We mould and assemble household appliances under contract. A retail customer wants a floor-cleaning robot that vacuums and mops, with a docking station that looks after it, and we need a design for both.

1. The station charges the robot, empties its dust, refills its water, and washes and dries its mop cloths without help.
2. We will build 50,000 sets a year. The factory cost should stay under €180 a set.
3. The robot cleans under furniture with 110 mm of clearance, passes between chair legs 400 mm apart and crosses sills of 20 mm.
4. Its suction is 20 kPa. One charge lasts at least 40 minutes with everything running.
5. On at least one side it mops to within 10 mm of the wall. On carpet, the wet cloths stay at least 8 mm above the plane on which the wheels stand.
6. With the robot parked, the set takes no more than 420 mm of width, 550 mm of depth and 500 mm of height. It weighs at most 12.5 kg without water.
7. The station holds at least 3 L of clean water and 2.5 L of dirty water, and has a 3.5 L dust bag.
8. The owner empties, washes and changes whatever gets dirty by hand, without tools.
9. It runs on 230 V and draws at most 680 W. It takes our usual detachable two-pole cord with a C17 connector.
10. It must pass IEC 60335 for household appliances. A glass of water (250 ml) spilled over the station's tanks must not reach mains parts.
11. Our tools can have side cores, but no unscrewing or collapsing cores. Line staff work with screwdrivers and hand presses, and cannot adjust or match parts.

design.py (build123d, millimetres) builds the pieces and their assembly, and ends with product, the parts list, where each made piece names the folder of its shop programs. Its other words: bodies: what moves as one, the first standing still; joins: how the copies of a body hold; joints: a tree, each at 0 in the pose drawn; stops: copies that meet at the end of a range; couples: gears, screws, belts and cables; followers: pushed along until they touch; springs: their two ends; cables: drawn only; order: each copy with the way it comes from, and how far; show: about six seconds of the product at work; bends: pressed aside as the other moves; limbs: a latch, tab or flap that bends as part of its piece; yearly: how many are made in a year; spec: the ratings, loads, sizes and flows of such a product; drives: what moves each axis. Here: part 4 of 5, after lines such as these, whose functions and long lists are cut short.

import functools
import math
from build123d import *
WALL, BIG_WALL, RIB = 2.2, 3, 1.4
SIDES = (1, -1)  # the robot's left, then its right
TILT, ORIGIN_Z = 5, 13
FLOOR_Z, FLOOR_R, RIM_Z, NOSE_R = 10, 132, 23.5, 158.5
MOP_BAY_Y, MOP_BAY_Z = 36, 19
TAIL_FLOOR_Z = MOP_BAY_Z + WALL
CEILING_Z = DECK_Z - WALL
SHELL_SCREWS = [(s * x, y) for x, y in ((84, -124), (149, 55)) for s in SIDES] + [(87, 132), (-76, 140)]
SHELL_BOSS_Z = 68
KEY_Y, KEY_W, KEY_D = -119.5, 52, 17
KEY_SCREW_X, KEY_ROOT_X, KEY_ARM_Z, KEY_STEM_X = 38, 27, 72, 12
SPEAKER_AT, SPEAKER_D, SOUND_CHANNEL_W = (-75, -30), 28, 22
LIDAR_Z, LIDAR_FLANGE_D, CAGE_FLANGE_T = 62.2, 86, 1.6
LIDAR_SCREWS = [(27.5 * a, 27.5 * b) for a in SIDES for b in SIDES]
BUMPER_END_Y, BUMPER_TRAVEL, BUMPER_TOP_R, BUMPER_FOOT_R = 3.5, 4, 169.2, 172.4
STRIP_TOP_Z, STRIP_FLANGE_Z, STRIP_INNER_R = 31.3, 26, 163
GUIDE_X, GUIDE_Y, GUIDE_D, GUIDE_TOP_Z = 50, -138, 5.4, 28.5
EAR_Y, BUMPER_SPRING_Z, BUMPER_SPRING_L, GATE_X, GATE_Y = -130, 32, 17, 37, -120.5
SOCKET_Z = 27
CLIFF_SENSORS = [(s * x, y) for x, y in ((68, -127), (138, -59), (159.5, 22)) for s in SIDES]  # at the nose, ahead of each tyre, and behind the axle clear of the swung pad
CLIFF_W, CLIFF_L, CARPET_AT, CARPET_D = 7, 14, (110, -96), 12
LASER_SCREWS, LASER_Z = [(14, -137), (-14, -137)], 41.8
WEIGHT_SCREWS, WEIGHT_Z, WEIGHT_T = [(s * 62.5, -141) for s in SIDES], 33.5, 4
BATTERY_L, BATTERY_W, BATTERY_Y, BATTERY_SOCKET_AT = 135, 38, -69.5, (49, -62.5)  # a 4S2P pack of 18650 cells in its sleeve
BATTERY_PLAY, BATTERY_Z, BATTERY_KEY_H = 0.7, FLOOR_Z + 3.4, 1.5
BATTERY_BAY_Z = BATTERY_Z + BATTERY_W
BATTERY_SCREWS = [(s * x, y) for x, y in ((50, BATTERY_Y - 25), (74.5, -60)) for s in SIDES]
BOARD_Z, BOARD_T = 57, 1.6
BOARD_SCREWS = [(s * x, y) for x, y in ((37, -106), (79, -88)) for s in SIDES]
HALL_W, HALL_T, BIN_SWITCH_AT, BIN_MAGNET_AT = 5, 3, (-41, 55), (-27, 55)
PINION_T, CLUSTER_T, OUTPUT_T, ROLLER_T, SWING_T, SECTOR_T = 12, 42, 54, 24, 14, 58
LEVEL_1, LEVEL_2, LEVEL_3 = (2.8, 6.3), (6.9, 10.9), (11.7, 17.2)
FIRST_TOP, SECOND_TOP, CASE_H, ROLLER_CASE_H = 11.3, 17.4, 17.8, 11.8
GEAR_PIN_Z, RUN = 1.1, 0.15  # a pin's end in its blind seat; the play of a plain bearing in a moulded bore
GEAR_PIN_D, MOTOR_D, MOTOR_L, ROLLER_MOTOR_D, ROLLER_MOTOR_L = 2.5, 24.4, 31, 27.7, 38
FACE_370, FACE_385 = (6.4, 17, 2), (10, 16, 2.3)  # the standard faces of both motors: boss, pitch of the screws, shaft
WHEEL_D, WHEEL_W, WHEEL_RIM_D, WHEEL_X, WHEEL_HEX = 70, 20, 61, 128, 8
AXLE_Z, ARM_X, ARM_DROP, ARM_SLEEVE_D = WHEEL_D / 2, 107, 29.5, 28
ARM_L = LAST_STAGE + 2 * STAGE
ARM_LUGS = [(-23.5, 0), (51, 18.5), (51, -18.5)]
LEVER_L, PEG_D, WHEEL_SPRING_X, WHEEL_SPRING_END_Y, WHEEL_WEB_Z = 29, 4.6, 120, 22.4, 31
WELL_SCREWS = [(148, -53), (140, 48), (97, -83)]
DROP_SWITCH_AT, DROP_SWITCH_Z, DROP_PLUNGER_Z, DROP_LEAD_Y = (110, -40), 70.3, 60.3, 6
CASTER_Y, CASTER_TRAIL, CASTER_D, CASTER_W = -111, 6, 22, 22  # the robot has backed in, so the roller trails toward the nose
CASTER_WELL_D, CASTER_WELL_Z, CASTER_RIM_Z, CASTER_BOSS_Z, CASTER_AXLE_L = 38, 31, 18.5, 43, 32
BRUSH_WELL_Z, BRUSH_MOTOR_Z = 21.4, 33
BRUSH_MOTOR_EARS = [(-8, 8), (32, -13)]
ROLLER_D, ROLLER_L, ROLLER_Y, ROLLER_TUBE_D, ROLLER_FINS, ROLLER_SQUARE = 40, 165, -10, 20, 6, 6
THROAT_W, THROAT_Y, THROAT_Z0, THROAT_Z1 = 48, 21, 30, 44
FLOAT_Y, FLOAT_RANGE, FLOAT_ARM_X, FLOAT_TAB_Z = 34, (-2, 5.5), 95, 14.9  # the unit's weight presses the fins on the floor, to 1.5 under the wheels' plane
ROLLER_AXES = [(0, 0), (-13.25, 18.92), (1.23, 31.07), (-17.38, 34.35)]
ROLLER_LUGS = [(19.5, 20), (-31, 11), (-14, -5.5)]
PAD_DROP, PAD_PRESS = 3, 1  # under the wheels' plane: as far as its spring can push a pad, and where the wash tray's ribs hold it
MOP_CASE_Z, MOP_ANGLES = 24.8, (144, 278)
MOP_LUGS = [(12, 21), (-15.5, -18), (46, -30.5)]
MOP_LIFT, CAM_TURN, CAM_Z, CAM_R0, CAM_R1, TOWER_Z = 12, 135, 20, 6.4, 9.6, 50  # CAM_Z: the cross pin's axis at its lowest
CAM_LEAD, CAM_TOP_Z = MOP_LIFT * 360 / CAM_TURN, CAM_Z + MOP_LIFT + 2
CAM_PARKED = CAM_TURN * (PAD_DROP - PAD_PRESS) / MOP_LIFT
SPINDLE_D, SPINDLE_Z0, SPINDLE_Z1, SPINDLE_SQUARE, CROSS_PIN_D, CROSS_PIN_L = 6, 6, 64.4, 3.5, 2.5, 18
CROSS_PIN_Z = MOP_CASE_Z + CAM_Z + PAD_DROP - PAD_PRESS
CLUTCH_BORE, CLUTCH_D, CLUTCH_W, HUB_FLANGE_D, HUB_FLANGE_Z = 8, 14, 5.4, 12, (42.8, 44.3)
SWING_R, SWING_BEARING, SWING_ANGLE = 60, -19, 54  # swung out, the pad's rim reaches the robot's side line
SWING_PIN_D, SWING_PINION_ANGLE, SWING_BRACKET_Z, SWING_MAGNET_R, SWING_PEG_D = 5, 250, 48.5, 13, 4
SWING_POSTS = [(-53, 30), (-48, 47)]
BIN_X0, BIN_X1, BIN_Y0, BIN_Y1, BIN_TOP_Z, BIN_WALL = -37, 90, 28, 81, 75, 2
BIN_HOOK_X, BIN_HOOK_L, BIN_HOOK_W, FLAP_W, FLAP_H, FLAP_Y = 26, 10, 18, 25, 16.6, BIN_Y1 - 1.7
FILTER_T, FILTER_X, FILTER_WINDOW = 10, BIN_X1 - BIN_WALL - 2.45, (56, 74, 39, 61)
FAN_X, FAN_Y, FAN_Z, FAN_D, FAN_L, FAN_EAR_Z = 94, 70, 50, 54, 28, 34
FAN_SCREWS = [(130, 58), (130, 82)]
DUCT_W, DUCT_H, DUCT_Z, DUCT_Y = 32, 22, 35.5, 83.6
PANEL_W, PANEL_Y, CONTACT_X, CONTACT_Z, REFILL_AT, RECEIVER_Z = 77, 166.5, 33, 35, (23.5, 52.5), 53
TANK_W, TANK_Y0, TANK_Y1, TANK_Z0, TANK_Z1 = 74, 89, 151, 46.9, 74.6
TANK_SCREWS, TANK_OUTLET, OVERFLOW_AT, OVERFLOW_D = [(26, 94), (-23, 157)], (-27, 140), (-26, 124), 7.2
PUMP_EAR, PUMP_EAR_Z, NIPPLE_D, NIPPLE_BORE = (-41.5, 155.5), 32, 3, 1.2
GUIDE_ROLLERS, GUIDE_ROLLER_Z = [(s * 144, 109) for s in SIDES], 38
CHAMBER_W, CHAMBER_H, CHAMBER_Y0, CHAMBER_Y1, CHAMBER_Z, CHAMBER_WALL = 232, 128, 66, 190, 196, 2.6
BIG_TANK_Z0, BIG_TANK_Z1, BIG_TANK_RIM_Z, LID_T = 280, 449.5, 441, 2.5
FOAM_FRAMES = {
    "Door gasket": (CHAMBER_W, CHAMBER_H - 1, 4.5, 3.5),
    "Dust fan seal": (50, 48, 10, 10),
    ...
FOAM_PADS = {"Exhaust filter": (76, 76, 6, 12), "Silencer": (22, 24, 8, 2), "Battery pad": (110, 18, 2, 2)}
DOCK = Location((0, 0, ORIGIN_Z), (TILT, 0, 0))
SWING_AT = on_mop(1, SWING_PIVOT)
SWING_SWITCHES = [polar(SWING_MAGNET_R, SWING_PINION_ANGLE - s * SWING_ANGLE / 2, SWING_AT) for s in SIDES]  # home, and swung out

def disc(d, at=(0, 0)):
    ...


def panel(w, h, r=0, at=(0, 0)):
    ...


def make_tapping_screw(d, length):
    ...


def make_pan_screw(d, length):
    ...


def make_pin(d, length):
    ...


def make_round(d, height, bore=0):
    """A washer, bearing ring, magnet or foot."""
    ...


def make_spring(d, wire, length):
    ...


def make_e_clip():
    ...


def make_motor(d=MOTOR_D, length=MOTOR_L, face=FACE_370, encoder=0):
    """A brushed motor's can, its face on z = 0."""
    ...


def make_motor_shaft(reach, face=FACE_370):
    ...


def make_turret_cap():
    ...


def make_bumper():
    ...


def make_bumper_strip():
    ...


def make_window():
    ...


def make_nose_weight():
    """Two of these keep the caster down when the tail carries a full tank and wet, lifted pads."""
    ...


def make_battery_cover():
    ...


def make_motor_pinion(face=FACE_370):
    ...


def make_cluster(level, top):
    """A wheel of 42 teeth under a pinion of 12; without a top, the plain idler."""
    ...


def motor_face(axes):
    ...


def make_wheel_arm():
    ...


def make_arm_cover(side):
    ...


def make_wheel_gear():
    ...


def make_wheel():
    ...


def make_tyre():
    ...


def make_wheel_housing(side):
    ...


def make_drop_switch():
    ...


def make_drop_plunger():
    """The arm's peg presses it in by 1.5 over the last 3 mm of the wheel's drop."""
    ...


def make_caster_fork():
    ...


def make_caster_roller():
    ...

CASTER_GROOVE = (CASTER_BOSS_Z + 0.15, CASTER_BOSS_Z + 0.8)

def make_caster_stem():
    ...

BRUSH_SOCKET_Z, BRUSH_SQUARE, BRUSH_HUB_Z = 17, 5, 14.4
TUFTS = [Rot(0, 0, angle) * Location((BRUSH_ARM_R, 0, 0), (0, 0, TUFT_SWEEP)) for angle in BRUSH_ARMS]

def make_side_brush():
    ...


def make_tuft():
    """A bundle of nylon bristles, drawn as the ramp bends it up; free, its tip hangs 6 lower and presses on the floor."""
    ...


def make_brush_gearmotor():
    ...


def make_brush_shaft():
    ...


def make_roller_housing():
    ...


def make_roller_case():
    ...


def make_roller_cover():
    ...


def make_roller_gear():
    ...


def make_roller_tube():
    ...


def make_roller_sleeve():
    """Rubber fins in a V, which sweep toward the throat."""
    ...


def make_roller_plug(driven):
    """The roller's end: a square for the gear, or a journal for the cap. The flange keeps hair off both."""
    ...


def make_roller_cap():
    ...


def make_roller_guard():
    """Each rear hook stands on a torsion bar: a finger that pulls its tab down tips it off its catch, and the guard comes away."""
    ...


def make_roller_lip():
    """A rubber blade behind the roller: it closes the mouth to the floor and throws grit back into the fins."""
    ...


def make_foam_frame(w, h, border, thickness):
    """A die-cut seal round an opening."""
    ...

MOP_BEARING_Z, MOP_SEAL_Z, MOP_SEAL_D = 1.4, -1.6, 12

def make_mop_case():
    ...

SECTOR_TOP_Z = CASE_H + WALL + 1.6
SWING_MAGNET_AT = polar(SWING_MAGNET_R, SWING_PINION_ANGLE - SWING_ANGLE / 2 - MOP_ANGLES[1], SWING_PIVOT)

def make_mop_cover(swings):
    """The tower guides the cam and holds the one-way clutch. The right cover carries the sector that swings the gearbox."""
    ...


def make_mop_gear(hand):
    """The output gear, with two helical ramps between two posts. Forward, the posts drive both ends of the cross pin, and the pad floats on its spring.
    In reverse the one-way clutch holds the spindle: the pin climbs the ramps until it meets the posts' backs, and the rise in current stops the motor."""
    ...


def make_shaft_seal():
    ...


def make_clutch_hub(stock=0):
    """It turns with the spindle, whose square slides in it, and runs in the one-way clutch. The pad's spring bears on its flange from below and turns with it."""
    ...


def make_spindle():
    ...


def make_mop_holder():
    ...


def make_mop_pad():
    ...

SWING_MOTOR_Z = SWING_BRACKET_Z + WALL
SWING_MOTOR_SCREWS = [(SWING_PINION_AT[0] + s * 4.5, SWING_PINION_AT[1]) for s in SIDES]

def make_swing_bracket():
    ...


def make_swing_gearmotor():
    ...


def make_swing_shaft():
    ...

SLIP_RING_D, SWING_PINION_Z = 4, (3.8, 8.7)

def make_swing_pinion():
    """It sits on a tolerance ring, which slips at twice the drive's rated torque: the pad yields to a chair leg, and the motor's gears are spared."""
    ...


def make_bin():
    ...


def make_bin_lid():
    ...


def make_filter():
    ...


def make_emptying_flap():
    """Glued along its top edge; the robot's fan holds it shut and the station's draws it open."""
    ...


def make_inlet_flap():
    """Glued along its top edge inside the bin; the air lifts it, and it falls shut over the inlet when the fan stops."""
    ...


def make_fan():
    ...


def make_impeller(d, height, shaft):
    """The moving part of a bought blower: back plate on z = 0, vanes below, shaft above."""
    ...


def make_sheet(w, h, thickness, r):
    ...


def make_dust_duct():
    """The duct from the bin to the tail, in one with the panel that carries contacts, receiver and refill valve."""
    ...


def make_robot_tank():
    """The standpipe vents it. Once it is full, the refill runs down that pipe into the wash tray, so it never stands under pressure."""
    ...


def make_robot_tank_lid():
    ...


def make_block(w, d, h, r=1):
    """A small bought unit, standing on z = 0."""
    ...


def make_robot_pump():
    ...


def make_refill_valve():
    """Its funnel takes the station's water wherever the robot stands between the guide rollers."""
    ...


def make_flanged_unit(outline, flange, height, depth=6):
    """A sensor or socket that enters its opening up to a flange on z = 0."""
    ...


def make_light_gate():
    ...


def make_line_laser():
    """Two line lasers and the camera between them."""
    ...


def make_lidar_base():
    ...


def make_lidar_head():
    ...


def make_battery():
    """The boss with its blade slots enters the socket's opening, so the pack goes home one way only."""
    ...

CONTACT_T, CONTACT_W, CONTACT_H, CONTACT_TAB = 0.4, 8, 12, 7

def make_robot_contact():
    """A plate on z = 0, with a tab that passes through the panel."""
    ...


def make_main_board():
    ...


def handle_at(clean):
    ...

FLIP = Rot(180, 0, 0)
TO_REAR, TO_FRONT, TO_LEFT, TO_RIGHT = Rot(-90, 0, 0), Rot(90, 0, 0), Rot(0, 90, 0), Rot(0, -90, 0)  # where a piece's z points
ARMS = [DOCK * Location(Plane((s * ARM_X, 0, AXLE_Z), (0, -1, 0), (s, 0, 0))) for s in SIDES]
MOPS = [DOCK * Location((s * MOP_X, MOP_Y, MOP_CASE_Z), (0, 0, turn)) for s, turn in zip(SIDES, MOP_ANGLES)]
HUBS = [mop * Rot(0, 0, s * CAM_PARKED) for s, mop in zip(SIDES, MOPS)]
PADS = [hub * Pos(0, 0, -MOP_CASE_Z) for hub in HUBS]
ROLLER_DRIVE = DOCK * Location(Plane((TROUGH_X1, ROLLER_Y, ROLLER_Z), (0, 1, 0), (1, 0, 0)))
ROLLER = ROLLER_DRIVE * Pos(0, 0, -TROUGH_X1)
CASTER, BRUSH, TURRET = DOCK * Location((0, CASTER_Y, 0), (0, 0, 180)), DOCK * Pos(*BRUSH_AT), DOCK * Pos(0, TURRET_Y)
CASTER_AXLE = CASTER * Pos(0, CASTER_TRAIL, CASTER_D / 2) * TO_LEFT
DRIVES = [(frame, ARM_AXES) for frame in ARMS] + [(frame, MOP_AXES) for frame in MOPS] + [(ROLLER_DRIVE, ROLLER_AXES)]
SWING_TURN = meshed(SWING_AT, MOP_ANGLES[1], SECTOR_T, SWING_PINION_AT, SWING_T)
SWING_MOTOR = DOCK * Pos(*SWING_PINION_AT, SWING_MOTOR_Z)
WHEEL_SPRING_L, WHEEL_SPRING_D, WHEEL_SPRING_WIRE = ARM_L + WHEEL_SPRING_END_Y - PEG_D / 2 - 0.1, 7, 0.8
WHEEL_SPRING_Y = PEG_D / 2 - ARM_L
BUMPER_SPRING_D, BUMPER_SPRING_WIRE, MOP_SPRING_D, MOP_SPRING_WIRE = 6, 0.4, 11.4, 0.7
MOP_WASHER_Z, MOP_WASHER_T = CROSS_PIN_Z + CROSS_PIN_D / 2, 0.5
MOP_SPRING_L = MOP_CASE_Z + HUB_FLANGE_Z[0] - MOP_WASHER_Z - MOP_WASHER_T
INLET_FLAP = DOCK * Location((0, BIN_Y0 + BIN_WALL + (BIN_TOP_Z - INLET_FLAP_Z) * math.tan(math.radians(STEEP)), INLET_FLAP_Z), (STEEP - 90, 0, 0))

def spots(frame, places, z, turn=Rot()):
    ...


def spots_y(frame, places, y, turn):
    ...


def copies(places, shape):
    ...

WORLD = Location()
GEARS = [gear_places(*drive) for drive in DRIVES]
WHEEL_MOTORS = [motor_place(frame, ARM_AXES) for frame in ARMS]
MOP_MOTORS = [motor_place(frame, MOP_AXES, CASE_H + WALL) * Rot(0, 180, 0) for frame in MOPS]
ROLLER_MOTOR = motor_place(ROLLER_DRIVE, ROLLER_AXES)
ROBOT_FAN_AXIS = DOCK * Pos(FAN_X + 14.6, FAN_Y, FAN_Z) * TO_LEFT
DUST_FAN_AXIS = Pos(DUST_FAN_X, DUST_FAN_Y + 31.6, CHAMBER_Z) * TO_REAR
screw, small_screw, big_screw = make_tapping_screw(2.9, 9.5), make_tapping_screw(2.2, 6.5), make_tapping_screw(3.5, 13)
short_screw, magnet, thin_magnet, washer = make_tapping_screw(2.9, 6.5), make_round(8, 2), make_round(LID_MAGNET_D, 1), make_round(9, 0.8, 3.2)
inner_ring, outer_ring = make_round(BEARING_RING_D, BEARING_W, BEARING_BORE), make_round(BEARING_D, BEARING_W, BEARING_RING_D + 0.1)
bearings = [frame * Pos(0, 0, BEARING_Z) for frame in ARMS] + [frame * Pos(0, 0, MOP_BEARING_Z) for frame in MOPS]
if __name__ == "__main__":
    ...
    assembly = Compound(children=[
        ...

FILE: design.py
        TURRET * make_turret_cap(),  # Turret cap-1
        DOCK * make_bumper(),  # Bumper-1
        DOCK * make_bumper_strip(),  # Bumper strip-1
        DOCK * make_window(),  # Window-1
        DOCK * make_battery_cover(),  # Battery cover-1
        DOCK * Pos(0, BATTERY_Y, FLOOR_Z + 2) * make_sheet(*FOAM_PADS["Battery pad"]),  # Battery pad-1
        *copies([DOCK * Pos(0, 0, WEIGHT_Z + k * WEIGHT_T) for k in range(2)], make_nose_weight()),  # Nose weight
        *copies(spots(DOCK, [(s * GUIDE_X, EAR_Y) for s in SIDES], BUMPER_SPRING_Z, TO_REAR), make_spring(BUMPER_SPRING_D, BUMPER_SPRING_WIRE, BUMPER_SPRING_L)),  # Bumper spring
        *copies(spots(DOCK, [(s * GUIDE_X, GUIDE_Y) for s in SIDES], GUIDE_TOP_Z), washer),  # Bumper washer

        # Robot: motors and gears of both wheels, both mops and the roller
        *copies(WHEEL_MOTORS, make_motor(encoder=5)),  # Wheel motor
        *copies([places[2] for places in GEARS[:2]], make_motor_shaft(6.5)),  # Wheel motor shaft
        *copies(MOP_MOTORS, make_motor()),  # Mop motor
        *copies([places[2] * Pos(0, 0, CASE_H + WALL) * Rot(0, 180, 0) for places in GEARS[2:4]], make_motor_shaft(17.5)),  # Mop motor shaft
        ROLLER_MOTOR * make_motor(ROLLER_MOTOR_D, ROLLER_MOTOR_L, FACE_385),  # Roller motor-1
        GEARS[4][2] * make_motor_shaft(6.5, FACE_385),  # Roller motor shaft-1
        *copies([places[2] for places in GEARS[:4]], make_motor_pinion()),  # Motor pinion
        GEARS[4][2] * make_motor_pinion(FACE_385),  # Roller pinion-1
        *copies([places[1] for places in GEARS], make_cluster(LEVEL_1, FIRST_TOP)),  # First cluster
        *copies([places[0] for places in GEARS[:4]], make_cluster(LEVEL_2, SECOND_TOP)),  # Second cluster
        GEARS[4][0] * make_cluster(LEVEL_2, None),  # Idler-1
        *copies([frame * Pos(*at, GEAR_PIN_Z) for frame, axes in DRIVES[:4] for at in axes[1:3]], make_pin(GEAR_PIN_D, 18)),  # Gear pin
        *copies(spots(ROLLER_DRIVE, ROLLER_AXES[1:3], GEAR_PIN_Z), make_pin(GEAR_PIN_D, 12)),  # Roller gear pin
        *copies(bearings, inner_ring),  # Inner ring
        *copies(bearings, outer_ring),  # Outer ring
        *copies([motor * Pos(0, s * motor_face(axes)[1] / 2, WALL) for motor, (_, axes) in zip(WHEEL_MOTORS + MOP_MOTORS + [ROLLER_MOTOR], DRIVES) for s in SIDES], make_pan_screw(2.5, 5)),  # Motor screw

        # Robot: wheel modules
        *copies(ARMS, make_wheel_arm()),  # Wheel arm
        ARMS[0] * make_arm_cover(1),  # Left arm cover-1
        ARMS[1] * make_arm_cover(-1),  # Right arm cover-1
        *copies(ARMS, make_wheel_gear()),  # Wheel gear
        *copies(ARMS, make_wheel()),  # Wheel
        *copies(ARMS, make_tyre()),  # Tyre
        DOCK * make_wheel_housing(1),  # Left wheel housing-1
        DOCK * make_wheel_housing(-1),  # Right wheel housing-1
        *copies(spots(DOCK, [(s * WHEEL_SPRING_X, WHEEL_SPRING_Y) for s in SIDES], AXLE_Z + LEVER_L, TO_REAR), make_spring(WHEEL_SPRING_D, WHEEL_SPRING_WIRE, WHEEL_SPRING_L)),  # Wheel spring
        *copies(spots(DOCK, [(s * DROP_SWITCH_AT[0], DROP_SWITCH_AT[1]) for s in SIDES], 0), make_drop_switch()),  # Drop switch
        *copies(spots(DOCK, [(s * DROP_SWITCH_AT[0], DROP_SWITCH_AT[1]) for s in SIDES], 0), make_drop_plunger()),  # Drop plunger

        # Robot: caster and side brush
        CASTER * make_caster_fork(),  # Caster fork-1
        CASTER * make_caster_stem(),  # Caster stem-1
        CASTER * Pos(0, 0, CASTER_D + 1.5) * make_round(4, 2),  # Caster magnet-1
        CASTER * Pos(0, 0, CASTER_GROOVE[0]) * make_e_clip(),  # Caster clip-1
        CASTER_AXLE * make_caster_roller(),  # Caster roller-1
        CASTER_AXLE * Pos(0, 0, -CASTER_AXLE_L / 2) * make_pin(3, CASTER_AXLE_L),  # Caster axle-1
        BRUSH * make_brush_gearmotor(),  # Brush gearmotor-1
        BRUSH * make_brush_shaft(),  # Brush shaft-1
        BRUSH * make_side_brush(),  # Side brush-1
        BRUSH * Pos(0, 0, BRUSH_SOCKET_Z - 2) * magnet,  # Brush magnet-1
        *copies([BRUSH * place for place in TUFTS], make_tuft()),  # Tuft

        # Robot: roller unit
        DOCK * make_roller_housing(),  # Roller housing-1
        ROLLER_DRIVE * make_roller_case(),  # Roller case-1
        ROLLER_DRIVE * make_roller_cover(),  # Roller cover-1
        ROLLER_DRIVE * make_roller_gear(),  # Roller gear-1
        ROLLER * make_roller_tube(),  # Roller tube-1
        ROLLER * make_roller_sleeve(),  # Roller sleeve-1
        ROLLER * Pos(0, 0, ROLLER_L / 2) * make_roller_plug(True),  # Drive plug-1
        ROLLER * FLIP * Pos(0, 0, ROLLER_L / 2) * make_roller_plug(False),  # Idle plug-1
        ROLLER * FLIP * Pos(0, 0, ROLLER_L / 2) * make_roller_cap(),  # Roller cap-1
        DOCK * make_roller_guard(),  # Roller guard-1
        DOCK * make_roller_lip(),  # Roller lip-1
        *copies([DOCK * Pos(s * (FLOAT_ARM_X + 0.2), FLOAT_Y, AXLE_Z) * Rot(0, 90 * s, 0) for s in SIDES], make_pin(4, 12)),  # Float pin
        DOCK * Pos(0, THROAT_Y, (THROAT_Z0 + THROAT_Z1) / 2) * TO_REAR * make_foam_frame(*FOAM_FRAMES["Throat seal"]),  # Throat seal-1

        # Robot: mop drives
        *copies(MOPS, make_mop_case()),  # Mop case
        MOPS[0] * make_mop_cover(False),  # Left mop cover-1
        MOPS[1] * make_mop_cover(True),  # Right mop cover-1
        MOPS[0] * make_mop_gear(1),  # Left mop gear-1
        MOPS[1] * make_mop_gear(-1),  # Right mop gear-1
        *copies([mop * Pos(0, 0, MOP_SEAL_Z) for mop in MOPS], make_shaft_seal()),  # Shaft seal
        *copies(PADS, make_spindle()),  # Spindle
        *copies([frame * Pos(-CROSS_PIN_L / 2, 0, CROSS_PIN_Z) * TO_LEFT for frame in PADS], make_pin(CROSS_PIN_D, CROSS_PIN_L)),  # Cross pin
        *copies([frame * Pos(0, 0, MOP_WASHER_Z) for frame in PADS], make_round(12, MOP_WASHER_T, 6.1)),  # Mop washer
        *copies([frame * Pos(0, 0, MOP_WASHER_Z + MOP_WASHER_T) for frame in PADS], make_spring(MOP_SPRING_D, MOP_SPRING_WIRE, MOP_SPRING_L)),  # Mop spring
        *copies(HUBS, make_clutch_hub()),  # Clutch hub
        *copies([mop * Pos(0, 0, TOWER_Z - CLUTCH_W) for mop in MOPS], make_round(CLUTCH_D, CLUTCH_W, CLUTCH_BORE + 0.06)),  # One-way clutch
        *copies(PADS, make_mop_holder()),  # Mop holder
        *copies([frame * Pos(0, 0, SPINDLE_Z0 - 2) for frame in PADS], magnet),  # Mop magnet
        *copies([frame * Pos(0, 0, -PAD_PRESS) for frame in PADS], make_mop_pad()),  # Mop pad
        DOCK * Pos(*SWING_AT, MOP_BAY_Z + 1) * make_pin(SWING_PIN_D, 32),  # Swing pin-1
        DOCK * make_swing_bracket(),  # Swing bracket-1
        SWING_MOTOR * FLIP * make_swing_gearmotor(),  # Swing gearmotor-1
        SWING_MOTOR * Rot(0, 0, SWING_TURN) * FLIP * make_swing_shaft(),  # Swing shaft-1
        SWING_MOTOR * Rot(0, 0, SWING_TURN) * FLIP * make_swing_pinion(),  # Swing pinion-1
        SWING_MOTOR * FLIP * Pos(0, 0, SWING_PINION_Z[0] + 0.4) * make_round(SLIP_RING_D + 0.04, 4, 2.96),  # Tolerance ring-1
        MOPS[1] * Pos(*SWING_MAGNET_AT, SECTOR_TOP_Z - 2) * make_round(4, 2),  # Swing magnet-1

        # Robot: air and water
        DOCK * make_bin(),  # Bin-1
        DOCK * make_bin_lid(),  # Bin lid-1
        DOCK * make_filter(),  # Filter-1
        DOCK * Pos(FILTER_X, (BIN_Y0 + BIN_Y1) / 2, 47.5) * TO_LEFT * Rot(0, 0, 90) * make_foam_frame(*FOAM_FRAMES["Filter seal"]),  # Filter seal-1
        DOCK * Pos(0, FLAP_Y, DUCT_Z) * TO_REAR * make_emptying_flap(),  # Emptying flap-1
        INLET_FLAP * make_inlet_flap(),  # Inlet flap-1
        DOCK * Pos(*BIN_MAGNET_AT, TAIL_FLOOR_Z) * thin_magnet,  # Bin magnet-1
        DOCK * Pos(0, DUCT_Y, DUCT_Z) * TO_FRONT * make_foam_frame(*FOAM_FRAMES["Duct seal"]),  # Duct seal-1
        DOCK * make_dust_duct(),  # Dust duct-1
        DOCK * make_fan(),  # Fan-1
        ROBOT_FAN_AXIS * make_impeller(44, 12, 9.3),  # Impeller-1
        DOCK * Pos(FAN_X, sum(FILTER_WINDOW[:2]) / 2, FAN_Z) * TO_RIGHT * make_foam_frame(*FOAM_FRAMES["Fan seal"]),  # Fan seal-1
        DOCK * Pos(FAN_X + 10, FAN_Y + 33, TAIL_FLOOR_Z + 12) * TO_REAR * make_sheet(*FOAM_PADS["Silencer"]),  # Silencer-1
        DOCK * make_robot_tank(),  # Water tank-1
        DOCK * make_robot_tank_lid(),  # Water tank lid-1
        DOCK * make_robot_pump(),  # Mop pump-1
        DOCK * Pos(REFILL_AT[0], PANEL_Y + 1, REFILL_AT[1]) * TO_FRONT * make_refill_valve(),  # Refill valve-1

        # Robot: electrics
        DOCK * Pos(0, 0, BOARD_Z) * make_main_board(),  # Main board-1
        DOCK * make_battery(),  # Battery-1
        DOCK * Pos(*BATTERY_SOCKET_AT, BATTERY_BAY_Z + WALL) * make_flanged_unit(panel(16, 6, 1), panel(22, 11, 1), 2, WALL - BATTERY_KEY_H),  # Battery socket-1

        TURRET * Pos(0, 0, LIDAR_Z) * make_lidar_base(),  # Lidar-1
        TURRET * Pos(0, 0, LIDAR_Z) * make_lidar_head(),  # Lidar head-1
        DOCK * make_line_laser(),  # Line laser-1
        *copies(spots(DOCK, CLIFF_SENSORS, SOCKET_Z), make_flanged_unit(panel(CLIFF_W - 0.15, CLIFF_L - 0.15, 1), panel(CLIFF_W + 2, CLIFF_L + 2, 1), 4)),  # Cliff sensor
        DOCK * Pos(*CARPET_AT, SOCKET_Z) * make_flanged_unit(disc(CARPET_D - 0.15), disc(CARPET_D + 2), 4),  # Carpet sensor-1
        *copies(spots(DOCK, [(s * GATE_X, GATE_Y) for s in SIDES], SOCKET_Z), make_light_gate()),  # Light gate
        *copies(spots(DOCK, SWING_SWITCHES, SWING_MOTOR_Z) + spots(DOCK, [BIN_SWITCH_AT], TAIL_FLOOR_Z), make_block(HALL_W, HALL_W, HALL_T)),  # Hall switch
        DOCK * Pos(0, PANEL_Y - WALL, RECEIVER_Z) * TO_FRONT * make_block(22, 9, 7),  # Dock receiver-1
        DOCK * Pos(*SPEAKER_AT, CEILING_Z - 6) * make_round(SPEAKER_D, 6),  # Speaker-1
        *copies(spots_y(DOCK, [(s * CONTACT_X, CONTACT_Z + CONTACT_H / 2 + 0.4) for s in SIDES], PANEL_Y, TO_REAR * Rot(0, 0, 180)), make_robot_contact()),  # Contact

        # Robot: screws
        *copies(spots(DOCK, SHELL_SCREWS, SHELL_BOSS_Z - WALL, FLIP), screw),  # Shell screw
        *copies(spots(DOCK, BATTERY_SCREWS, FLOOR_Z, FLIP), screw),  # Battery screw
        *copies(spots(DOCK, [(s * x, y) for s in SIDES for x, y in WELL_SCREWS], AXLE_Z + WALL), screw),  # Module screw
        *copies(spots(DOCK, BOARD_SCREWS, BOARD_Z + BOARD_T), screw),  # Board screw
        *copies(spots(TURRET, LIDAR_SCREWS, LIDAR_Z + 2 + CAGE_FLANGE_T), screw),  # Turret screw
        *copies(spots(DOCK, LASER_SCREWS, LASER_Z + 2) + spots(BRUSH, BRUSH_MOTOR_EARS, BRUSH_MOTOR_Z + 2) + spots(DOCK, FAN_SCREWS, FAN_EAR_Z + 2.5)
                + spots(DOCK, TANK_SCREWS, TANK_Z0 + WALL) + spots(DOCK, SWING_POSTS, SWING_MOTOR_Z) + spots(DOCK, [PUMP_EAR], PUMP_EAR_Z + 2), screw),  # Mounting screw
        *copies(spots(DOCK, WEIGHT_SCREWS, WEIGHT_Z + 2 * WEIGHT_T), make_tapping_screw(3.5, 16)),  # Weight screw
        *copies(spots(DOCK, [(s * GUIDE_X, GUIDE_Y) for s in SIDES], GUIDE_TOP_Z + 0.8), short_screw),  # Bumper screw
        *copies([arm * Pos(0, 0, WHEEL_WEB_Z + WALL) for arm in ARMS], screw),  # Wheel screw
        *copies([place for frame in ARMS for place in spots(frame, ARM_LUGS, CASE_H + WALL)] + [place for frame in MOPS for place in spots(frame, MOP_LUGS, CASE_H + WALL)]
                + spots(ROLLER_DRIVE, ROLLER_LUGS[2:], ROLLER_CASE_H + WALL), make_tapping_screw(2.2, 9.5)),  # Cover screw
        *copies(spots(ROLLER_DRIVE, ROLLER_LUGS[:2], ROLLER_CASE_H + WALL), make_tapping_screw(2.2, 19)),  # Roller case screw
        *copies(spots(MOPS[0], MOP_LUGS, -WALL, FLIP), make_tapping_screw(2.2, 9.5)),  # Mop case screw
        *copies(spots(DOCK, [(s * KEY_SCREW_X, KEY_Y) for s in SIDES], KEY_ARM_Z - 1.2, FLIP), small_screw),  # Key screw
        *copies(spots(DOCK, SWING_MOTOR_SCREWS, SWING_BRACKET_Z, FLIP), make_pan_screw(1.6, 4)),  # Swing motor screw
    ])


# ---------------------------------------------------------------- Product


def names(piece, *numbers):
    return [f"{piece}-{n}" for n in numbers]


def first(*pieces):
    return [f"{piece}-1" for piece in pieces]


def point(frame, *at):
    return [round(v, 3) for v in (frame * Pos(*at)).position]


def way(frame, *direction):
    return [round(v, 6) for v in (frame * Pos(*direction)).position - frame.position]


def made(material, finish, *pieces):
    return {piece: {"folder": piece.lower().replace(" ", "_"), "material": material, "finish": finish} for piece in pieces}


def standard(name, *pieces):
    return {piece: {"bought": name} for piece in pieces}


def unit(name, material, finish, parts, **more):
    """A bought unit: its parts and their grams. What is said besides holds for the first."""
    return {part: {"bought": name, "material": material, "finish": finish, "grams": grams, **(more if k == 0 else {})} for k, (part, grams) in enumerate(parts.items())}


def tapped(d, pitch, places, start, end):
    return [{"male": False, "d": d, "pitch": pitch, "from": [*at, start], "to": [*at, end]} for at in places]


WHITE, PALE, GREY, DARK, BLACK = "#f6f6f6 plastic", "#dedede plastic", "#b9b9b9 plastic", "#4a4a4c plastic", "black plastic"
THREADS_370, THREADS_385 = (tapped(2.5, 0.45, [(0, s * pitch / 2) for s in SIDES], 0, -3.6) for _, pitch, _ in (FACE_370, FACE_385))

PIECES = {
    **made("ABS", WHITE, "Door", "Upper housing", "Top cover", "Clean tank lid", "Dirty tank lid", "Handle", "Lid", "Bumper"),
    **made("ABS", PALE, "Ramp", "Upper shell", "Turret cage", "Turret cap"),
    **made("ABS", GREY, "Wash tray", "Sump pipe", "Tank wall", "Bumper strip", "Battery cover", "Dust duct", "Water tank", "Water tank lid", "Mop holder", "Roller guard"),
    **made("ABS", DARK, "Wheel", "Left wheel housing", "Right wheel housing", "Roller housing", "Roller tube", "Swing bracket"),
    **made("PA6", DARK, "Wheel arm", "Roller case", "Roller cover", "Mop case", "Drive plug", "Idle plug"),
    **made("PA6-GF30", DARK, "Left arm cover", "Right arm cover", "Left mop cover", "Right mop cover"),
    **made("ABS V0", GREY, "Base", "Bay liner", "Dock plate", "Air duct", "Bag chamber", "Fan shroud"),
    **made("ABS V0", WHITE, "Rear cover", "Filter frame"),
    **made("PC-ABS V0", GREY, "Chassis"),
    **made("PC", "clear", "Bin", "Bin lid"),
    **made("PC", "#cfcfcf plastic", "Key", "Light pipe"),
    **made("PC", "#141414 plastic", "Window", "Beacon window"),
    **made("SAN", "clear", "Clean tank"),
    **made("ABS", "#8c8f92 plastic", "Dirty tank"),
    **made("acetal (POM)", WHITE, "First cluster", "Roller gear", "Wheel gear", "Left mop gear", "Right mop gear", "Roller cap", "Guide roller"),
    **made("PA6", WHITE, "Second cluster", "Idler", "Side brush"),
    **made("PA6", BLACK, "Caster fork", "Caster roller"),
    **made("TPE", "black rubber", "Tyre"),
    **made("rubber NBR", "#55585c plastic", "Roller sleeve"),
    **made("rubber EPDM", "black rubber", "Wheel grip", "Emptying flap", "Inlet flap", "Roller lip", "Nozzle seal"),
    **made("rubber EPDM", GREY, "Port seal"),
    **made("foam", "black rubber", "Door gasket", "Dust fan seal", "Throat seal", "Filter seal", "Duct seal", "Fan seal", "Refill seal", "Lid gasket", "Exhaust seal"),  # closed cells
    **made("foam", "black rubber", "Silencer", "Exhaust filter", "Battery pad"),  # open cells
    **made("felt", PALE, "Mop pad"),  # microfibre on a loop backing
    **made("mild steel S235", "zinc steel", "Nose weight"),
    **made("sintered steel", "steel", "Motor pinion", "Roller pinion", "Swing pinion", "Clutch hub"),
    **made("cold-heading steel C10C", "nickel", "Caster stem"),
    **made("stainless steel 430", "stainless steel", "Spindle"),  # ferritic, so the holder's magnet clings to it
    **made("brass C260", "nickel", "Contact"),
    **made("spring steel", "steel", "Wheel spring", "Bumper spring"),
    **made("stainless steel 304", "stainless steel", "Mop spring"),
    **made("FR4", "green plastic", "Main board", "Control board"),
    "Leaf contact": {"folder": "leaf_contact", "material": "phosphor bronze", "finish": "nickel", "flexible": True},

    **standard("TAPPING 3.5x13", "Liner screw", "Housing screw", "Rear screw", "Chamber screw", "Dust fan screw"),
    **standard("TAPPING 3.5x16", "Weight screw"),
    **standard("TAPPING 2.9x9.5", "Unit screw", "Inlet screw", "Top screw", "Guide screw", "Control screw", "Shell screw", "Battery screw", "Module screw", "Board screw", "Turret screw", "Mounting screw", "Wheel screw"),
    **standard("TAPPING 2.9x6.5", "Bumper screw"),
    **standard("TAPPING 2.2x6.5", "Leaf screw", "Key screw"),
    **standard("TAPPING 2.2x9.5", "Cover screw", "Mop case screw"),
    **standard("TAPPING 2.2x19", "Roller case screw"),
    **standard("ISO7045 M2.5x5", "Motor screw"),  # this and the next carry a locking patch
    **standard("ISO7045 M1.6x4", "Swing motor screw"),
    **standard("ISO2338 2.5x18", "Gear pin"),
    **standard("ISO2338 2.5x12", "Roller gear pin"),
    **standard("ISO2338 3x32", "Caster axle"),  # so long that the well's wall keeps it in both cheeks
    **standard("ISO2338 5x32", "Swing pin"),
    **standard("DIN6799 3.2", "Caster clip"),
    **standard("BEARING 6800", "Inner ring", "Outer ring"),
    **standard("MAGNET 4x2", "Swing magnet", "Caster magnet"),
    **standard("MAGNET 8x2", "Mop magnet", "Brush magnet"),
    **standard("MAGNET 10x2", "Door magnet"),
    **standard("MAGNET 12x1", "Lid magnet", "Bin magnet", "Filter magnet"),
    **standard("FOOT 12x2", "Foot"),
    **unit("wide washer DIN 9021 M3", "steel", "zinc steel", {"Guide washer": 0.3}),
    **unit("wide washer DIN 9021 M3", "steel", "zinc steel", {"Bumper washer": 0.3}),
    **unit("shim DIN 988 6 x 12 x 0.5", "steel", "steel", {"Mop washer": 0.3}),
    **unit("hardened dowel pin ISO 8734 2.5 x 18", "steel", "steel", {"Cross pin": 0.7}),
    **unit("shaft seal 6 x 12 x 2, one lip without a spring", "rubber NBR", "black rubber", {"Shaft seal": 0.4}),
    **unit("one-way roller clutch 8 x 14 x 5.4 with knurled outer ring, 0.5 N m", "steel", "steel", {"One-way clutch": 2.5}),
    **unit("tolerance ring 3 x 4 x 4, slips at 0.15 N m", "steel", "steel", {"Tolerance ring": 0.05}),
    **unit("grooved pin ISO 8741 4 x 12", "steel", "steel", {"Float pin": 1.2}),

    **unit("370 brushed motor 14.4 V 6 W with magnetic encoder", "steel", "zinc steel", {"Wheel motor": 58, "Wheel motor shaft": 0.5}, threads=THREADS_370),
    **unit("370 brushed motor 14.4 V 7 W", "steel", "zinc steel", {"Mop motor": 52, "Mop motor shaft": 0.7}, threads=THREADS_370),
    **unit("385 brushed motor 14.4 V 12 W", "steel", "zinc steel", {"Roller motor": 78, "Roller motor shaft": 0.5}, threads=THREADS_385),
    **unit("N20 gear motor 12 V 0.5 W, 298:1", "steel", "zinc steel", {"Swing gearmotor": 9, "Swing shaft": 1}, threads=tapped(1.6, 0.35, [(4.5, 0), (-4.5, 0)], 0, -2.5)),
    **unit("side brush gear motor 14.4 V 2 W, 40:1, with square shaft of magnetic steel", "steel", DARK, {"Brush shaft": 3, "Brush gearmotor": 42}),
    **unit("brushless suction fan motor 14.4 V 35 W, 20 kPa, with driver", "PBT-GF30", BLACK, {"Fan": 170, "Impeller": 15}),
    **unit("360 degree lidar 5 V 1.5 W with motor", "PC", BLACK, {"Lidar": 110, "Lidar head": 60}),
    **unit("lithium-ion battery pack 4S2P 14.4 V 5200 mAh with protection board, fuse and thermistor", "PVC", "#2f62a8 plastic", {"Battery": 410}),
    **unit("battery blade socket, 5 ways, 15 A", "PA6", BLACK, {"Battery socket": 2}),
    **unit("line laser obstacle sensor 5 V 0.8 W", "PC", BLACK, {"Line laser": 16}),
    **unit("infrared cliff sensor 3.3 V", "PC", BLACK, {"Cliff sensor": 2}),
    **unit("ultrasonic carpet sensor 3.3 V", "ABS", BLACK, {"Carpet sensor": 3}),
    **unit("slotted light gate 3.3 V", "PC", BLACK, {"Light gate": 1}),
    **unit("infrared docking receiver and sender 3.3 V", "PC", BLACK, {"Dock receiver": 2}),
    **unit("Hall-effect switch 3.3 V", "ABS", BLACK, {"Hall switch": 0.2}),
    **unit("long-stroke microswitch 30 V 0.1 A", "PA6", BLACK, {"Drop switch": 0.6, "Drop plunger": 0.07}),
    **unit("speaker 28 mm 8 ohm 1 W", "steel", BLACK, {"Speaker": 7}),
    **unit("peristaltic pump 14.4 V 2 W with twin outlets", "acetal", WHITE, {"Mop pump": 32}),
    **unit("check valve 4 mm", "ABS", GREY, {"Refill valve": 1}),
    **unit("pleated HEPA filter 47.6 x 48.7 x 10", "paper", WHITE, {"Filter": 9}),
    **unit("tuft of nylon bristles 0.15", "PA6", BLACK, {"Tuft": 0.3}, flexible=True),

    **unit("bypass vacuum motor 230 V 600 W with thermal fuse", "steel", "zinc steel", {"Dust fan": 980, "Dust impeller": 70}),
    **unit("enclosed power supply 230 V to 20 V 72 W, double insulated, with 4 A fuse and switched mains outlet", "PC V0", BLACK, {"Power supply": 260}),
    **unit("diaphragm water pump 20 V 6 W", "PP", WHITE, {"Water pump": 95}),
    **unit("three-way solenoid valve 20 V 3 W, one way with twin outlets", "PP", WHITE, {"Water valve": 45}),
    **unit("diaphragm air pump 20 V 8 W with 12 kPa relief", "PP", BLACK, {"Air pump": 130}),
    **unit("dryer blower with PTC heater 20 V 40 W, thermostat and thermal fuse", "PBT-GF30", BLACK, {"Dryer": 180}),
    **unit("mains inlet IEC C18 250 V 10 A", "PA6", BLACK, {"Mains inlet": 11}),
    **unit("infrared docking beacon and receiver 5 V", "PC", BLACK, {"Beacon": 4}),
    **unit("LED light bar 5 V 0.1 W", "PC", WHITE, {"Status light": 1}),
    **unit("caged magnet float", "ABS", WHITE, {"Float": 6}),
    **unit("Hall-effect level sensor 5 V", "ABS", BLACK, {"Level sensor": 2}),
    **unit("tank outlet check valve 17 mm, opens at 12 kPa", "rubber EPDM", GREY, {"Tank valve": 1}),
    **unit("duckbill check valve 17 mm", "rubber EPDM", GREY, {"Sludge valve": 1}),
    **unit("optical water level probe 5 V", "PC", BLACK, {"Basin probe": 1}),
    **unit("dust bag 3.5 L with collar and pull arm", "felt", WHITE, {"Dust bag": 28}),
    **unit("suction hose 32 mm", "PVC", GREY, {"Dust hose": 60}, flexible=True),
}

HANDS = ("left", "right")
GEAR_TRAINS = ["left wheel", "right wheel", "left mop", "right mop", "roller"]
CARRIERS = ["left arm", "right arm", "robot", "swing arm", "roller unit"]
OUTPUT_GEARS = ["Wheel gear-1", "Wheel gear-2", "Left mop gear-1", "Right mop gear-1", "Roller gear-1"]
SECOND_GEARS = names("Second cluster", 1, 2, 3, 4) + ["Idler-1"]
MOTORS = names("Wheel motor", 1, 2) + names("Mop motor", 1, 2) + ["Roller motor-1"]
SHAFTS = names("Wheel motor shaft", 1, 2) + names("Mop motor shaft", 1, 2) + ["Roller motor shaft-1"]
PINIONS = names("Motor pinion", 1, 2, 3, 4) + ["Roller pinion-1"]
GEAR_PINS = [names("Gear pin", 2 * k + 1, 2 * k + 2) for k in range(4)] + [names("Roller gear pin", 1, 2)]
MOTOR_SCREWS = [names("Motor screw", 2 * k + 1, 2 * k + 2) for k in range(5)]
COVER_SCREWS_OF = [names("Cover screw", 3 * k + 1, 3 * k + 2, 3 * k + 3) for k in range(4)] + [["Cover screw-13"]]
CASES = names("Wheel arm", 1, 2) + names("Mop case", 1, 2) + ["Roller case-1"]
COVERS = first("Left arm cover", "Right arm cover", "Left mop cover", "Right mop cover", "Roller cover")
HOUSINGS = first("Left wheel housing", "Right wheel housing")


def gearbox(k):
    """What stands still in a gearbox."""
    return [CASES[k], COVERS[k], MOTORS[k], *GEAR_PINS[k], *MOTOR_SCREWS[k], *COVER_SCREWS_OF[k]] + [f"Outer ring-{k + 1}"] * (k < 4) + [f"Shaft seal-{k - 1}", f"One-way clutch-{k - 1}"] * (k in (2, 3))


def count(piece, n):
    return names(piece, *range(1, n + 1))


# Lid, bin, filters, guard, roller, side brush, caster fork, pads, tray, ramp and bag come off by hand; the order of assembly shows their ways, and they have no joints for that
BODIES = {
    "station": ["Base-1"],
    "robot": first("Chassis", "Upper shell", "Lid", "Turret cage", "Turret cap", "Battery cover", "Brush gearmotor", "Swing pin", "Swing bracket", "Swing gearmotor", "Bin", "Bin lid", "Filter", "Filter seal",
                   "Emptying flap", "Duct seal", "Dust duct", "Fan", "Fan seal", "Silencer", "Water tank", "Water tank lid", "Mop pump", "Refill valve", "Main board", "Battery", "Lidar",
                   "Line laser", "Carpet sensor", "Dock receiver", "Speaker", "Battery socket", "Battery pad", "Inlet flap", "Bin magnet")
    + HOUSINGS + gearbox(2)
    + [copy for piece, n in {"Lid magnet": 8, "Key": 2, "Bumper spring": 2, "Bumper washer": 2, "Wheel spring": 2, "Drop switch": 2, "Cliff sensor": 6, "Light gate": 2, "Hall switch": 3, "Contact": 2, "Shell screw": 6,
                             "Battery screw": 4, "Module screw": 6, "Board screw": 4, "Turret screw": 4, "Mounting screw": 11, "Bumper screw": 2, "Mop case screw": 3, "Key screw": 2,
                             "Swing motor screw": 2, "Nose weight": 2, "Weight screw": 2}.items() for copy in count(piece, n)],
    "bumper": first("Bumper", "Bumper strip", "Window"),
    "door": first("Door") + count("Door magnet", 4),
    "clean tank": first("Clean tank", "Clean tank lid", "Handle", "Tank valve", "Float"),
    "dirty tank": first("Dirty tank", "Dirty tank lid", "Lid gasket", "Sludge valve") + ["Handle-2", "Float-2"],
    "dust fan": first("Dust impeller"),
    "caster fork": first("Caster fork", "Caster stem", "Caster magnet", "Caster clip", "Caster axle"),
    "caster roller": first("Caster roller"),
    "side brush": first("Side brush", "Brush shaft", "Brush magnet") + count("Tuft", 2),
    "roller unit": first("Roller housing", "Roller cap", "Roller guard", "Roller lip", "Throat seal") + count("Float pin", 2) + count("Roller case screw", 2) + gearbox(4),
    "roller": first("Roller gear", "Roller tube", "Roller sleeve", "Drive plug", "Idle plug"),
    "swing arm": gearbox(3) + first("Swing magnet"),
    "swing pinion": first("Swing shaft", "Tolerance ring", "Swing pinion"),
    "lidar": first("Lidar head"),
    "fan": first("Impeller"),
}
for k, hand in enumerate(HANDS):
    n = k + 1
    BODIES[f"{hand} arm"] = gearbox(k)
    BODIES[f"{hand} wheel"] = [OUTPUT_GEARS[k], f"Wheel-{n}", f"Tyre-{n}", f"Wheel screw-{n}", f"Inner ring-{n}"]
    BODIES[f"{hand} mop"] = [OUTPUT_GEARS[k + 2], f"Inner ring-{n + 2}"]
    BODIES[f"{hand} pad"] = [f"{piece}-{n}" for piece in ("Spindle", "Cross pin", "Mop washer", "Mop holder", "Mop magnet", "Mop pad")]
    BODIES[f"{hand} clutch hub"] = [f"Clutch hub-{n}", f"Mop spring-{n}"]
    BODIES[f"{hand} drop switch"] = [f"Drop plunger-{n}"]
    BODIES[f"{hand} guide roller"] = [f"Guide roller-{n}"]
for k, train in enumerate(GEAR_TRAINS):
    BODIES[f"{train} second gear"] = [SECOND_GEARS[k]]
    BODIES[f"{train} first gear"] = [f"First cluster-{k + 1}"]
    BODIES[f"{train} rotor"] = [SHAFTS[k], PINIONS[k]]


def hinge(moves, on, frame, at=(0, 0, 0), axis=(0, 0, 1), name=None, **more):
    return {"name": name or moves, "type": "hinge", "on": on, "moves": moves, "at": point(frame, *at), "axis": way(frame, *axis), **more}


def slide(moves, on, frame, at, axis, travel, **more):
    return hinge(moves, on, frame, at, axis, **more) | {"type": "slide", "range": [0, travel]}


DRIVE_OUT = 350  # from the ramp to the floor ahead of it
PAD_LIFT = (-CAM_PARKED, CAM_TURN - CAM_PARKED)
JOINTS = [
    # The robot drives off on its wheels, over the chocks and down the ramp
    {"name": "travel", "type": "turn-slide", "on": "station", "moves": "robot", "at": point(DOCK, 0, 0, 0), "axis": list(Vector(0, -DRIVE_OUT, -ORIGIN_Z).normalized()), "about": [-1, 0, 0],
     "range": {"slide": [0, DRIVE_OUT], "turn": [0, TILT]}, "loose": True, "after": {f"{hand} pad lift": PAD_LIFT[1] for hand in HANDS}},
    slide("bumper", "robot", DOCK, (0, GUIDE_Y, STRIP_FLANGE_Z), (0, 1, 0), BUMPER_TRAVEL),
    slide("door", "station", WORLD, (0, CHAMBER_Y0, CHAMBER_Z), (0, -1, 0), 60, loose=True),  # four pairs of magnets hold it on two pegs
    slide("clean tank", "station", WORLD, (*handle_at(True), BIG_TANK_Z0), (0, 0, 1), 190, loose=True),
    slide("dirty tank", "station", WORLD, (*handle_at(False), BIG_TANK_Z0), (0, 0, 1), 190, loose=True),
    hinge("dust fan", "station", DUST_FAN_AXIS),
    hinge("caster fork", "robot", CASTER, (0, 0, CASTER_WELL_Z), name="caster swivel"),
    hinge("caster roller", "caster fork", CASTER_AXLE),
    hinge("side brush", "robot", BRUSH, (0, 0, BRUSH_WELL_Z)),
    hinge("roller unit", "robot", DOCK, (0, FLOAT_Y, AXLE_Z), (-1, 0, 0), "roller float", range=list(FLOAT_RANGE)),
    hinge("roller", "roller unit", ROLLER),
    hinge("swing arm", "robot", DOCK, (*SWING_AT, MOP_CASE_Z), name="mop swing", range=[0, SWING_ANGLE]),
    hinge("swing pinion", "robot", SWING_MOTOR),
    hinge("lidar", "robot", TURRET, (0, 0, LIDAR_Z + 10)),
    hinge("fan", "robot", ROBOT_FAN_AXIS),
]
for k, (hand, s) in enumerate(zip(HANDS, SIDES)):
    JOINTS += [
        hinge(f"{hand} arm", "robot", DOCK, (s * ARM_X, -ARM_L, AXLE_Z), (-1, 0, 0), f"{hand} suspension", range=[0, ARM_DROP]),
        hinge(f"{hand} wheel", f"{hand} arm", DOCK, (s * WHEEL_X, 0, AXLE_Z), (1, 0, 0)),
        hinge(f"{hand} mop", CARRIERS[k + 2], MOPS[k], axis=(0, 0, s)),
        {**hinge(f"{hand} pad", f"{hand} mop", MOPS[k], axis=(0, 0, s), name=f"{hand} pad lift"), "type": "screw", "pitch": s * CAM_LEAD, "range": list(PAD_LIFT)},
        slide(f"{hand} clutch hub", f"{hand} pad", MOPS[k], (0, 0, TOWER_Z), (0, 0, -1), MOP_LIFT) | {"range": [angle * CAM_LEAD / 360 for angle in PAD_LIFT]},
        slide(f"{hand} drop switch", "robot", DOCK, (s * DROP_SWITCH_AT[0], DROP_SWITCH_AT[1], DROP_PLUNGER_Z), (0, 1, 0), 2),
        hinge(f"{hand} guide roller", "station", WORLD, (*GUIDE_ROLLERS[k], GUIDE_ROLLER_Z + 5)),
    ]

OUTPUT_WAYS, COUPLES = [1, -1, 1, -1, 1], []  # each output's axis, along or against its gearcase's z
for k, (train, (frame, axes)) in enumerate(zip(GEAR_TRAINS, DRIVES)):
    stages = [train, f"{train} second gear", f"{train} first gear", f"{train} rotor"]
    gears = [OUTPUT_GEARS[k], SECOND_GEARS[k], f"First cluster-{k + 1}", PINIONS[k]]
    ratios = [ROLLER_T / CLUSTER_T if train == "roller" else OUTPUT_T / PINION_T, CLUSTER_T / PINION_T, CLUSTER_T / PINION_T]
    for n in range(3):
        JOINTS.append(hinge(stages[n + 1], CARRIERS[k], frame, (*axes[n + 1], LEVEL_1[1]), (0, 0, OUTPUT_WAYS[k])))
        COUPLES.append({"follows": stages[n + 1], "drive": stages[n], "ratio": -ratios[n], "between": [gears[n + 1], gears[n]]})
COUPLES.append({"follows": "swing pinion", "drive": "mop swing", "ratio": -SECTOR_T / SWING_T, "between": ["Swing pinion-1", "Right mop cover-1"]})

STOPS = [{"joint": "bumper", "at": at, "between": ["Bumper strip-1", "Chassis-1"]} for at in (0, BUMPER_TRAVEL)]
STOPS += [{"joint": "roller float", "at": at, "between": pair} for at, pair in zip(FLOAT_RANGE, (first("Roller housing", "Chassis"), first("Roller case", "Upper shell")))]
STOPS += [{"joint": "mop swing", "at": at, "between": ["Mop case-2", "Chassis-1"]} for at in (0, SWING_ANGLE)]
SPRINGS, FOLLOWERS = [], []
for k, (hand, s) in enumerate(zip(HANDS, SIDES)):
    n, lever = k + 1, AXLE_Z + LEVER_L
    STOPS += [{"joint": f"{hand} suspension", "at": at, "between": [COVERS[k], HOUSINGS[k]]} for at in (0, ARM_DROP)]
    STOPS += [{"joint": f"{hand} pad lift", "at": at, "between": [f"Cross pin-{n}", OUTPUT_GEARS[k + 2]]} for at in PAD_LIFT]
    FOLLOWERS += [
        {"joint": f"{hand} drop switch", "between": [f"Drop plunger-{n}", COVERS[k]], "toward": -1},
        {"joint": f"{hand} clutch hub", "between": [f"Clutch hub-{n}", COVERS[k + 2]], "toward": -1},
    ]
    SPRINGS += [
        {"copy": f"Wheel spring-{n}", "from": ["robot", point(DOCK, s * WHEEL_SPRING_X, WHEEL_SPRING_Y + WHEEL_SPRING_L, lever)], "to": [f"{hand} arm", point(DOCK, s * WHEEL_SPRING_X, WHEEL_SPRING_Y, lever)]},
        {"copy": f"Bumper spring-{n}", "from": ["robot", point(DOCK, s * GUIDE_X, EAR_Y + BUMPER_SPRING_L, BUMPER_SPRING_Z)], "to": ["bumper", point(DOCK, s * GUIDE_X, EAR_Y, BUMPER_SPRING_Z)]},
        {"copy": f"Mop spring-{n}", "from": [f"{hand} clutch hub", point(MOPS[k], 0, 0, HUB_FLANGE_Z[0])], "to": [f"{hand} pad", point(MOPS[k], 0, 0, HUB_FLANGE_Z[0] - MOP_SPRING_L)]},
    ]


def drive(joint, by, rated, peak, speed):
    return {"joint": joint, "by": by, "rated": rated, "peak": peak, "speed": speed, "brake": False}


ROBOT_DRIVES = [
    drive("roller", [MOTORS[4], SHAFTS[4]], 0.06, 0.3, 7800),
    drive("side brush", first("Brush gearmotor", "Brush shaft"), 0.03, 0.12, 1080),
    drive("mop swing", first("Swing gearmotor", "Swing shaft"), 0.3, 0.6, 60),
    drive("lidar", first("Lidar", "Lidar head"), 0.005, 0.01, 1980),
    drive("fan", first("Fan", "Impeller"), 0.004, 0.008, 420000),
    drive("dust fan", first("Dust fan", "Dust impeller"), 0.12, 0.3, 180000),
]
for k, hand in enumerate(HANDS):
    ROBOT_DRIVES += [
        drive(f"{hand} wheel", [MOTORS[k], SHAFTS[k]], 0.2, 0.8, 490),
        drive(f"{hand} mop", [MOTORS[k + 2], SHAFTS[k + 2]], 0.2, 0.8, 1080),
    ]


def joins(how, host, *guests):
    return [[guest, host, how] for guest in guests]


JOINS = [
    *joins("rests", "Base-1", "Ramp-1", "Wash tray-1"),
    *joins("glue", "Base-1", *count("Foot", 4)),
    *joins("glue", "Ramp-1", *count("Wheel grip", 2)),
    *joins("glue", "Dock plate-1", "Nozzle seal-1", "Refill seal-1", "Beacon-1", "Beacon window-1"),
    *joins("weld", "Dock plate-1", "Air duct-1"),
    *joins("glue", "Sump pipe-1", "Basin probe-1"),
    *joins("glue", "Dust hose-1", "Dock plate-1", "Bag chamber-1"),
    *joins("glue", "Tank wall-1", *count("Level sensor", 2)),
    *joins("press", "Bag chamber-1", "Dust bag-1"),  # the collar's rubber lip is pushed over the spigot by hand
    *joins("glue", "Bag chamber-1", "Door gasket-1", "Dust fan seal-1", *names("Door magnet", 5, 6, 7, 8)),
    *joins("glue", "Fan shroud-1", "Exhaust seal-1"),
    *joins("glue", "Rear cover-1", *names("Filter magnet", 1, 2, 3, 4)),
    *joins("glue", "Filter frame-1", *names("Filter magnet", 5, 6, 7, 8)),
    *[[f"Filter magnet-{n + 4}", f"Filter magnet-{n}", "magnet"] for n in (1, 2, 3, 4)],
    *joins("press", "Filter frame-1", "Exhaust filter-1"),  # the foam is pushed in by hand
    *joins("glue", "Door-1", *count("Door magnet", 4)),
    *joins("glue", "Light pipe-1", "Upper housing-1", "Status light-1"),
    *joins("glue", "Upper housing-1", *count("Port seal", 3)),
    *joins("press", "Clean tank-1", "Tank valve-1"),
    *joins("press", "Dirty tank-1", "Sludge valve-1"),
    *joins("glue", "Clean tank-1", "Float-1"),
    *joins("snap", "Clean tank-1", "Clean tank lid-1"),
    *joins("snap", "Dirty tank-1", "Dirty tank lid-1"),
    *joins("weld", "Clean tank lid-1", "Handle-1"),
    *joins("weld", "Dirty tank lid-1", "Handle-2"),
    *joins("glue", "Dirty tank lid-1", "Lid gasket-1", "Float-2"),

    *joins("press", "Chassis-1", "Swing pin-1"),
    *joins("glue", "Chassis-1", "Battery socket-1", "Carpet sensor-1", "Hall switch-3", *count("Cliff sensor", 6), *count("Light gate", 2)),
    *joins("glue", "Battery cover-1", "Battery pad-1"),
    *joins("glue", "Upper shell-1", "Speaker-1", *count("Lid magnet", 4)),
    *joins("glue", "Lid-1", *names("Lid magnet", 5, 6, 7, 8)),
    *[[f"Lid magnet-{n + 4}", f"Lid magnet-{n}", "magnet"] for n in (1, 2, 3, 4)],
    *joins("weld", "Turret cage-1", "Turret cap-1"),
    *joins("weld", "Bumper-1", "Bumper strip-1"),
    *joins("glue", "Bumper-1", "Window-1"),
    *joins("press", "Caster fork-1", "Caster axle-1"),
    *joins("glue", "Caster fork-1", "Caster magnet-1"),
    *joins("magnet", "Caster stem-1", "Caster magnet-1"),
    *joins("glue", "Side brush-1", "Brush magnet-1"),
    *joins("magnet", "Brush shaft-1", "Brush magnet-1"),
    *joins("weld", "Side brush-1", *count("Tuft", 2)),  # the bristles' roots are fused into the arms' ends
    *joins("press", "Roller housing-1", *count("Float pin", 2)),
    *joins("snap", "Roller housing-1", "Roller guard-1"),
    *joins("glue", "Roller guard-1", "Roller lip-1"),
    *joins("glue", "Roller housing-1", "Throat seal-1"),
    *joins("glue", "Roller tube-1", "Drive plug-1", "Idle plug-1", "Roller sleeve-1"),
    *joins("press", "Tolerance ring-1", "Swing shaft-1", "Swing pinion-1"),
    *joins("glue", "Swing bracket-1", *count("Hall switch", 2)),
    *joins("glue", "Right mop cover-1", "Swing magnet-1"),
    *joins("snap", "Bin-1", "Bin lid-1"),
    *joins("glue", "Bin-1", "Emptying flap-1", "Inlet flap-1"),  # along their top edges only; the rest bends open
    *joins("glue", "Bin-1", "Bin magnet-1"),
    *joins("glue", "Filter-1", "Filter seal-1"),
    *joins("glue", "Dust duct-1", "Duct seal-1", "Dock receiver-1", *count("Contact", 2)),
    *joins("glue", "Refill valve-1", "Dust duct-1", "Water tank-1"),
    *joins("glue", "Fan-1", "Fan seal-1", "Silencer-1"),
    *joins("weld", "Water tank-1", "Water tank lid-1"),
]
for k in range(5):
    JOINS += joins("press", CASES[k], *GEAR_PINS[k]) + joins("glue", SHAFTS[k], PINIONS[k])
for k in range(2):
    n = k + 1
    JOINS += [
        [f"Outer ring-{n}", COVERS[k], "press"], [f"Inner ring-{n}", OUTPUT_GEARS[k], "press"], [f"Tyre-{n}", f"Wheel-{n}", "overmould"], [f"Drop switch-{n}", HOUSINGS[k], "glue"],
        [f"Outer ring-{n + 2}", CASES[k + 2], "press"], [f"Shaft seal-{n}", CASES[k + 2], "press"], [f"One-way clutch-{n}", COVERS[k + 2], "press"],
        [f"Inner ring-{n + 2}", OUTPUT_GEARS[k + 2], "press"], [f"Cross pin-{n}", f"Spindle-{n}", "press"],
        [f"Mop magnet-{n}", f"Mop holder-{n}", "glue"], [f"Mop magnet-{n}", f"Spindle-{n}", "magnet"],
        [f"Mop pad-{n}", f"Mop holder-{n}", "glue"],  # it peels off hook tape, which is glued to the holder
    ]

# ---------------------------------------------------------------- Order of assembly

UP, DOWN, BACK, FRONT, LEFT, RIGHT = (0, 0, 1), (0, 0, -1), (0, 1, 0), (0, -1, 0), (1, 0, 0), (-1, 0, 0)


def put(copies, side=None, travel=30, frame=DOCK):
    """A step: the copies come from that side of the frame."""
    return {"put": [copies] if isinstance(copies, str) else copies, **({"from": way(frame, *side), "travel": travel} if side else {})}


def put_along(copies, *moves, frame=DOCK):
    """A step of several moves, listed from the place outward."""
    return {"put": [copies] if isinstance(copies, str) else copies, "path": [way(frame, *move) for move in moves]}


def group(name, *steps):
    return {"group": name, "steps": list(steps)}


def rings(k):
    return [f"Inner ring-{k + 1}", f"Outer ring-{k + 1}"]


def gear_steps(k, frame):
    return [put(f"First cluster-{k + 1}", UP, 30, frame), put(SECOND_GEARS[k], UP, 30, frame), put(OUTPUT_GEARS[k], UP, 40, frame)]


def floor_motor_steps(k, frame):
    return [put(CASES[k]), put(GEAR_PINS[k], UP, 30, frame), put([MOTORS[k], SHAFTS[k]], DOWN, 30, frame), put(MOTOR_SCREWS[k], UP, 30, frame), put(PINIONS[k], UP, 30, frame)]


def wheel_module(k):
    n, hand, frame = k + 1, HANDS[k], ARMS[k]
    return [
        group(f"{hand} arm cover", put(COVERS[k]), put(rings(k), DOWN, 30, frame)),
        group(f"{hand} wheel", put(f"Wheel-{n}"), put(f"Tyre-{n}", UP, 30, frame)),  # the tyre is moulded in place
        group(f"{hand} arm", *floor_motor_steps(k, frame), *gear_steps(k, frame), put(f"@{hand} arm cover", UP, 30, frame), put(COVER_SCREWS_OF[k], UP, 30, frame),
              put(f"@{hand} wheel", UP, 40, frame), put(f"Wheel screw-{n}", UP, 30, frame)),
        group(f"{hand} wheel housing", put(HOUSINGS[k]), put([f"Drop switch-{n}", f"Drop plunger-{n}"], DOWN, 50)),
    ]


def mop_module(k):
    n, hand, frame, g = k + 1, HANDS[k], MOPS[k], k + 2
    return [
        group(f"{hand} mop cover", put(COVERS[g]), put(f"One-way clutch-{n}", DOWN, 50, frame), *[put("Swing magnet-1", UP)] * k,
              put([MOTORS[g], SHAFTS[g]], UP, 40, frame), put(MOTOR_SCREWS[g], DOWN, 30, frame), put(PINIONS[g], DOWN, 30, frame)),
        group(f"{hand} mop drive", put(CASES[g]), put(f"Shaft seal-{n}", UP, 30, frame), put(rings(g), UP, 30, frame), put(GEAR_PINS[g], UP, 30, frame), *gear_steps(g, frame),
              put(f"Spindle-{n}", DOWN, 70, frame), put(f"Cross pin-{n}", LEFT, 70, PADS[k]), put(f"Mop washer-{n}", UP, 30, frame), put(f"Mop spring-{n}", UP, 40, frame),
              put(f"Clutch hub-{n}", UP, 30, frame), put(f"@{hand} mop cover", UP, 60, frame), put(COVER_SCREWS_OF[g], UP, 30, frame)),
        group(f"{hand} pad", put(f"Mop holder-{n}"), put(f"Mop magnet-{n}", UP), put(f"Mop pad-{n}", DOWN)),
    ]
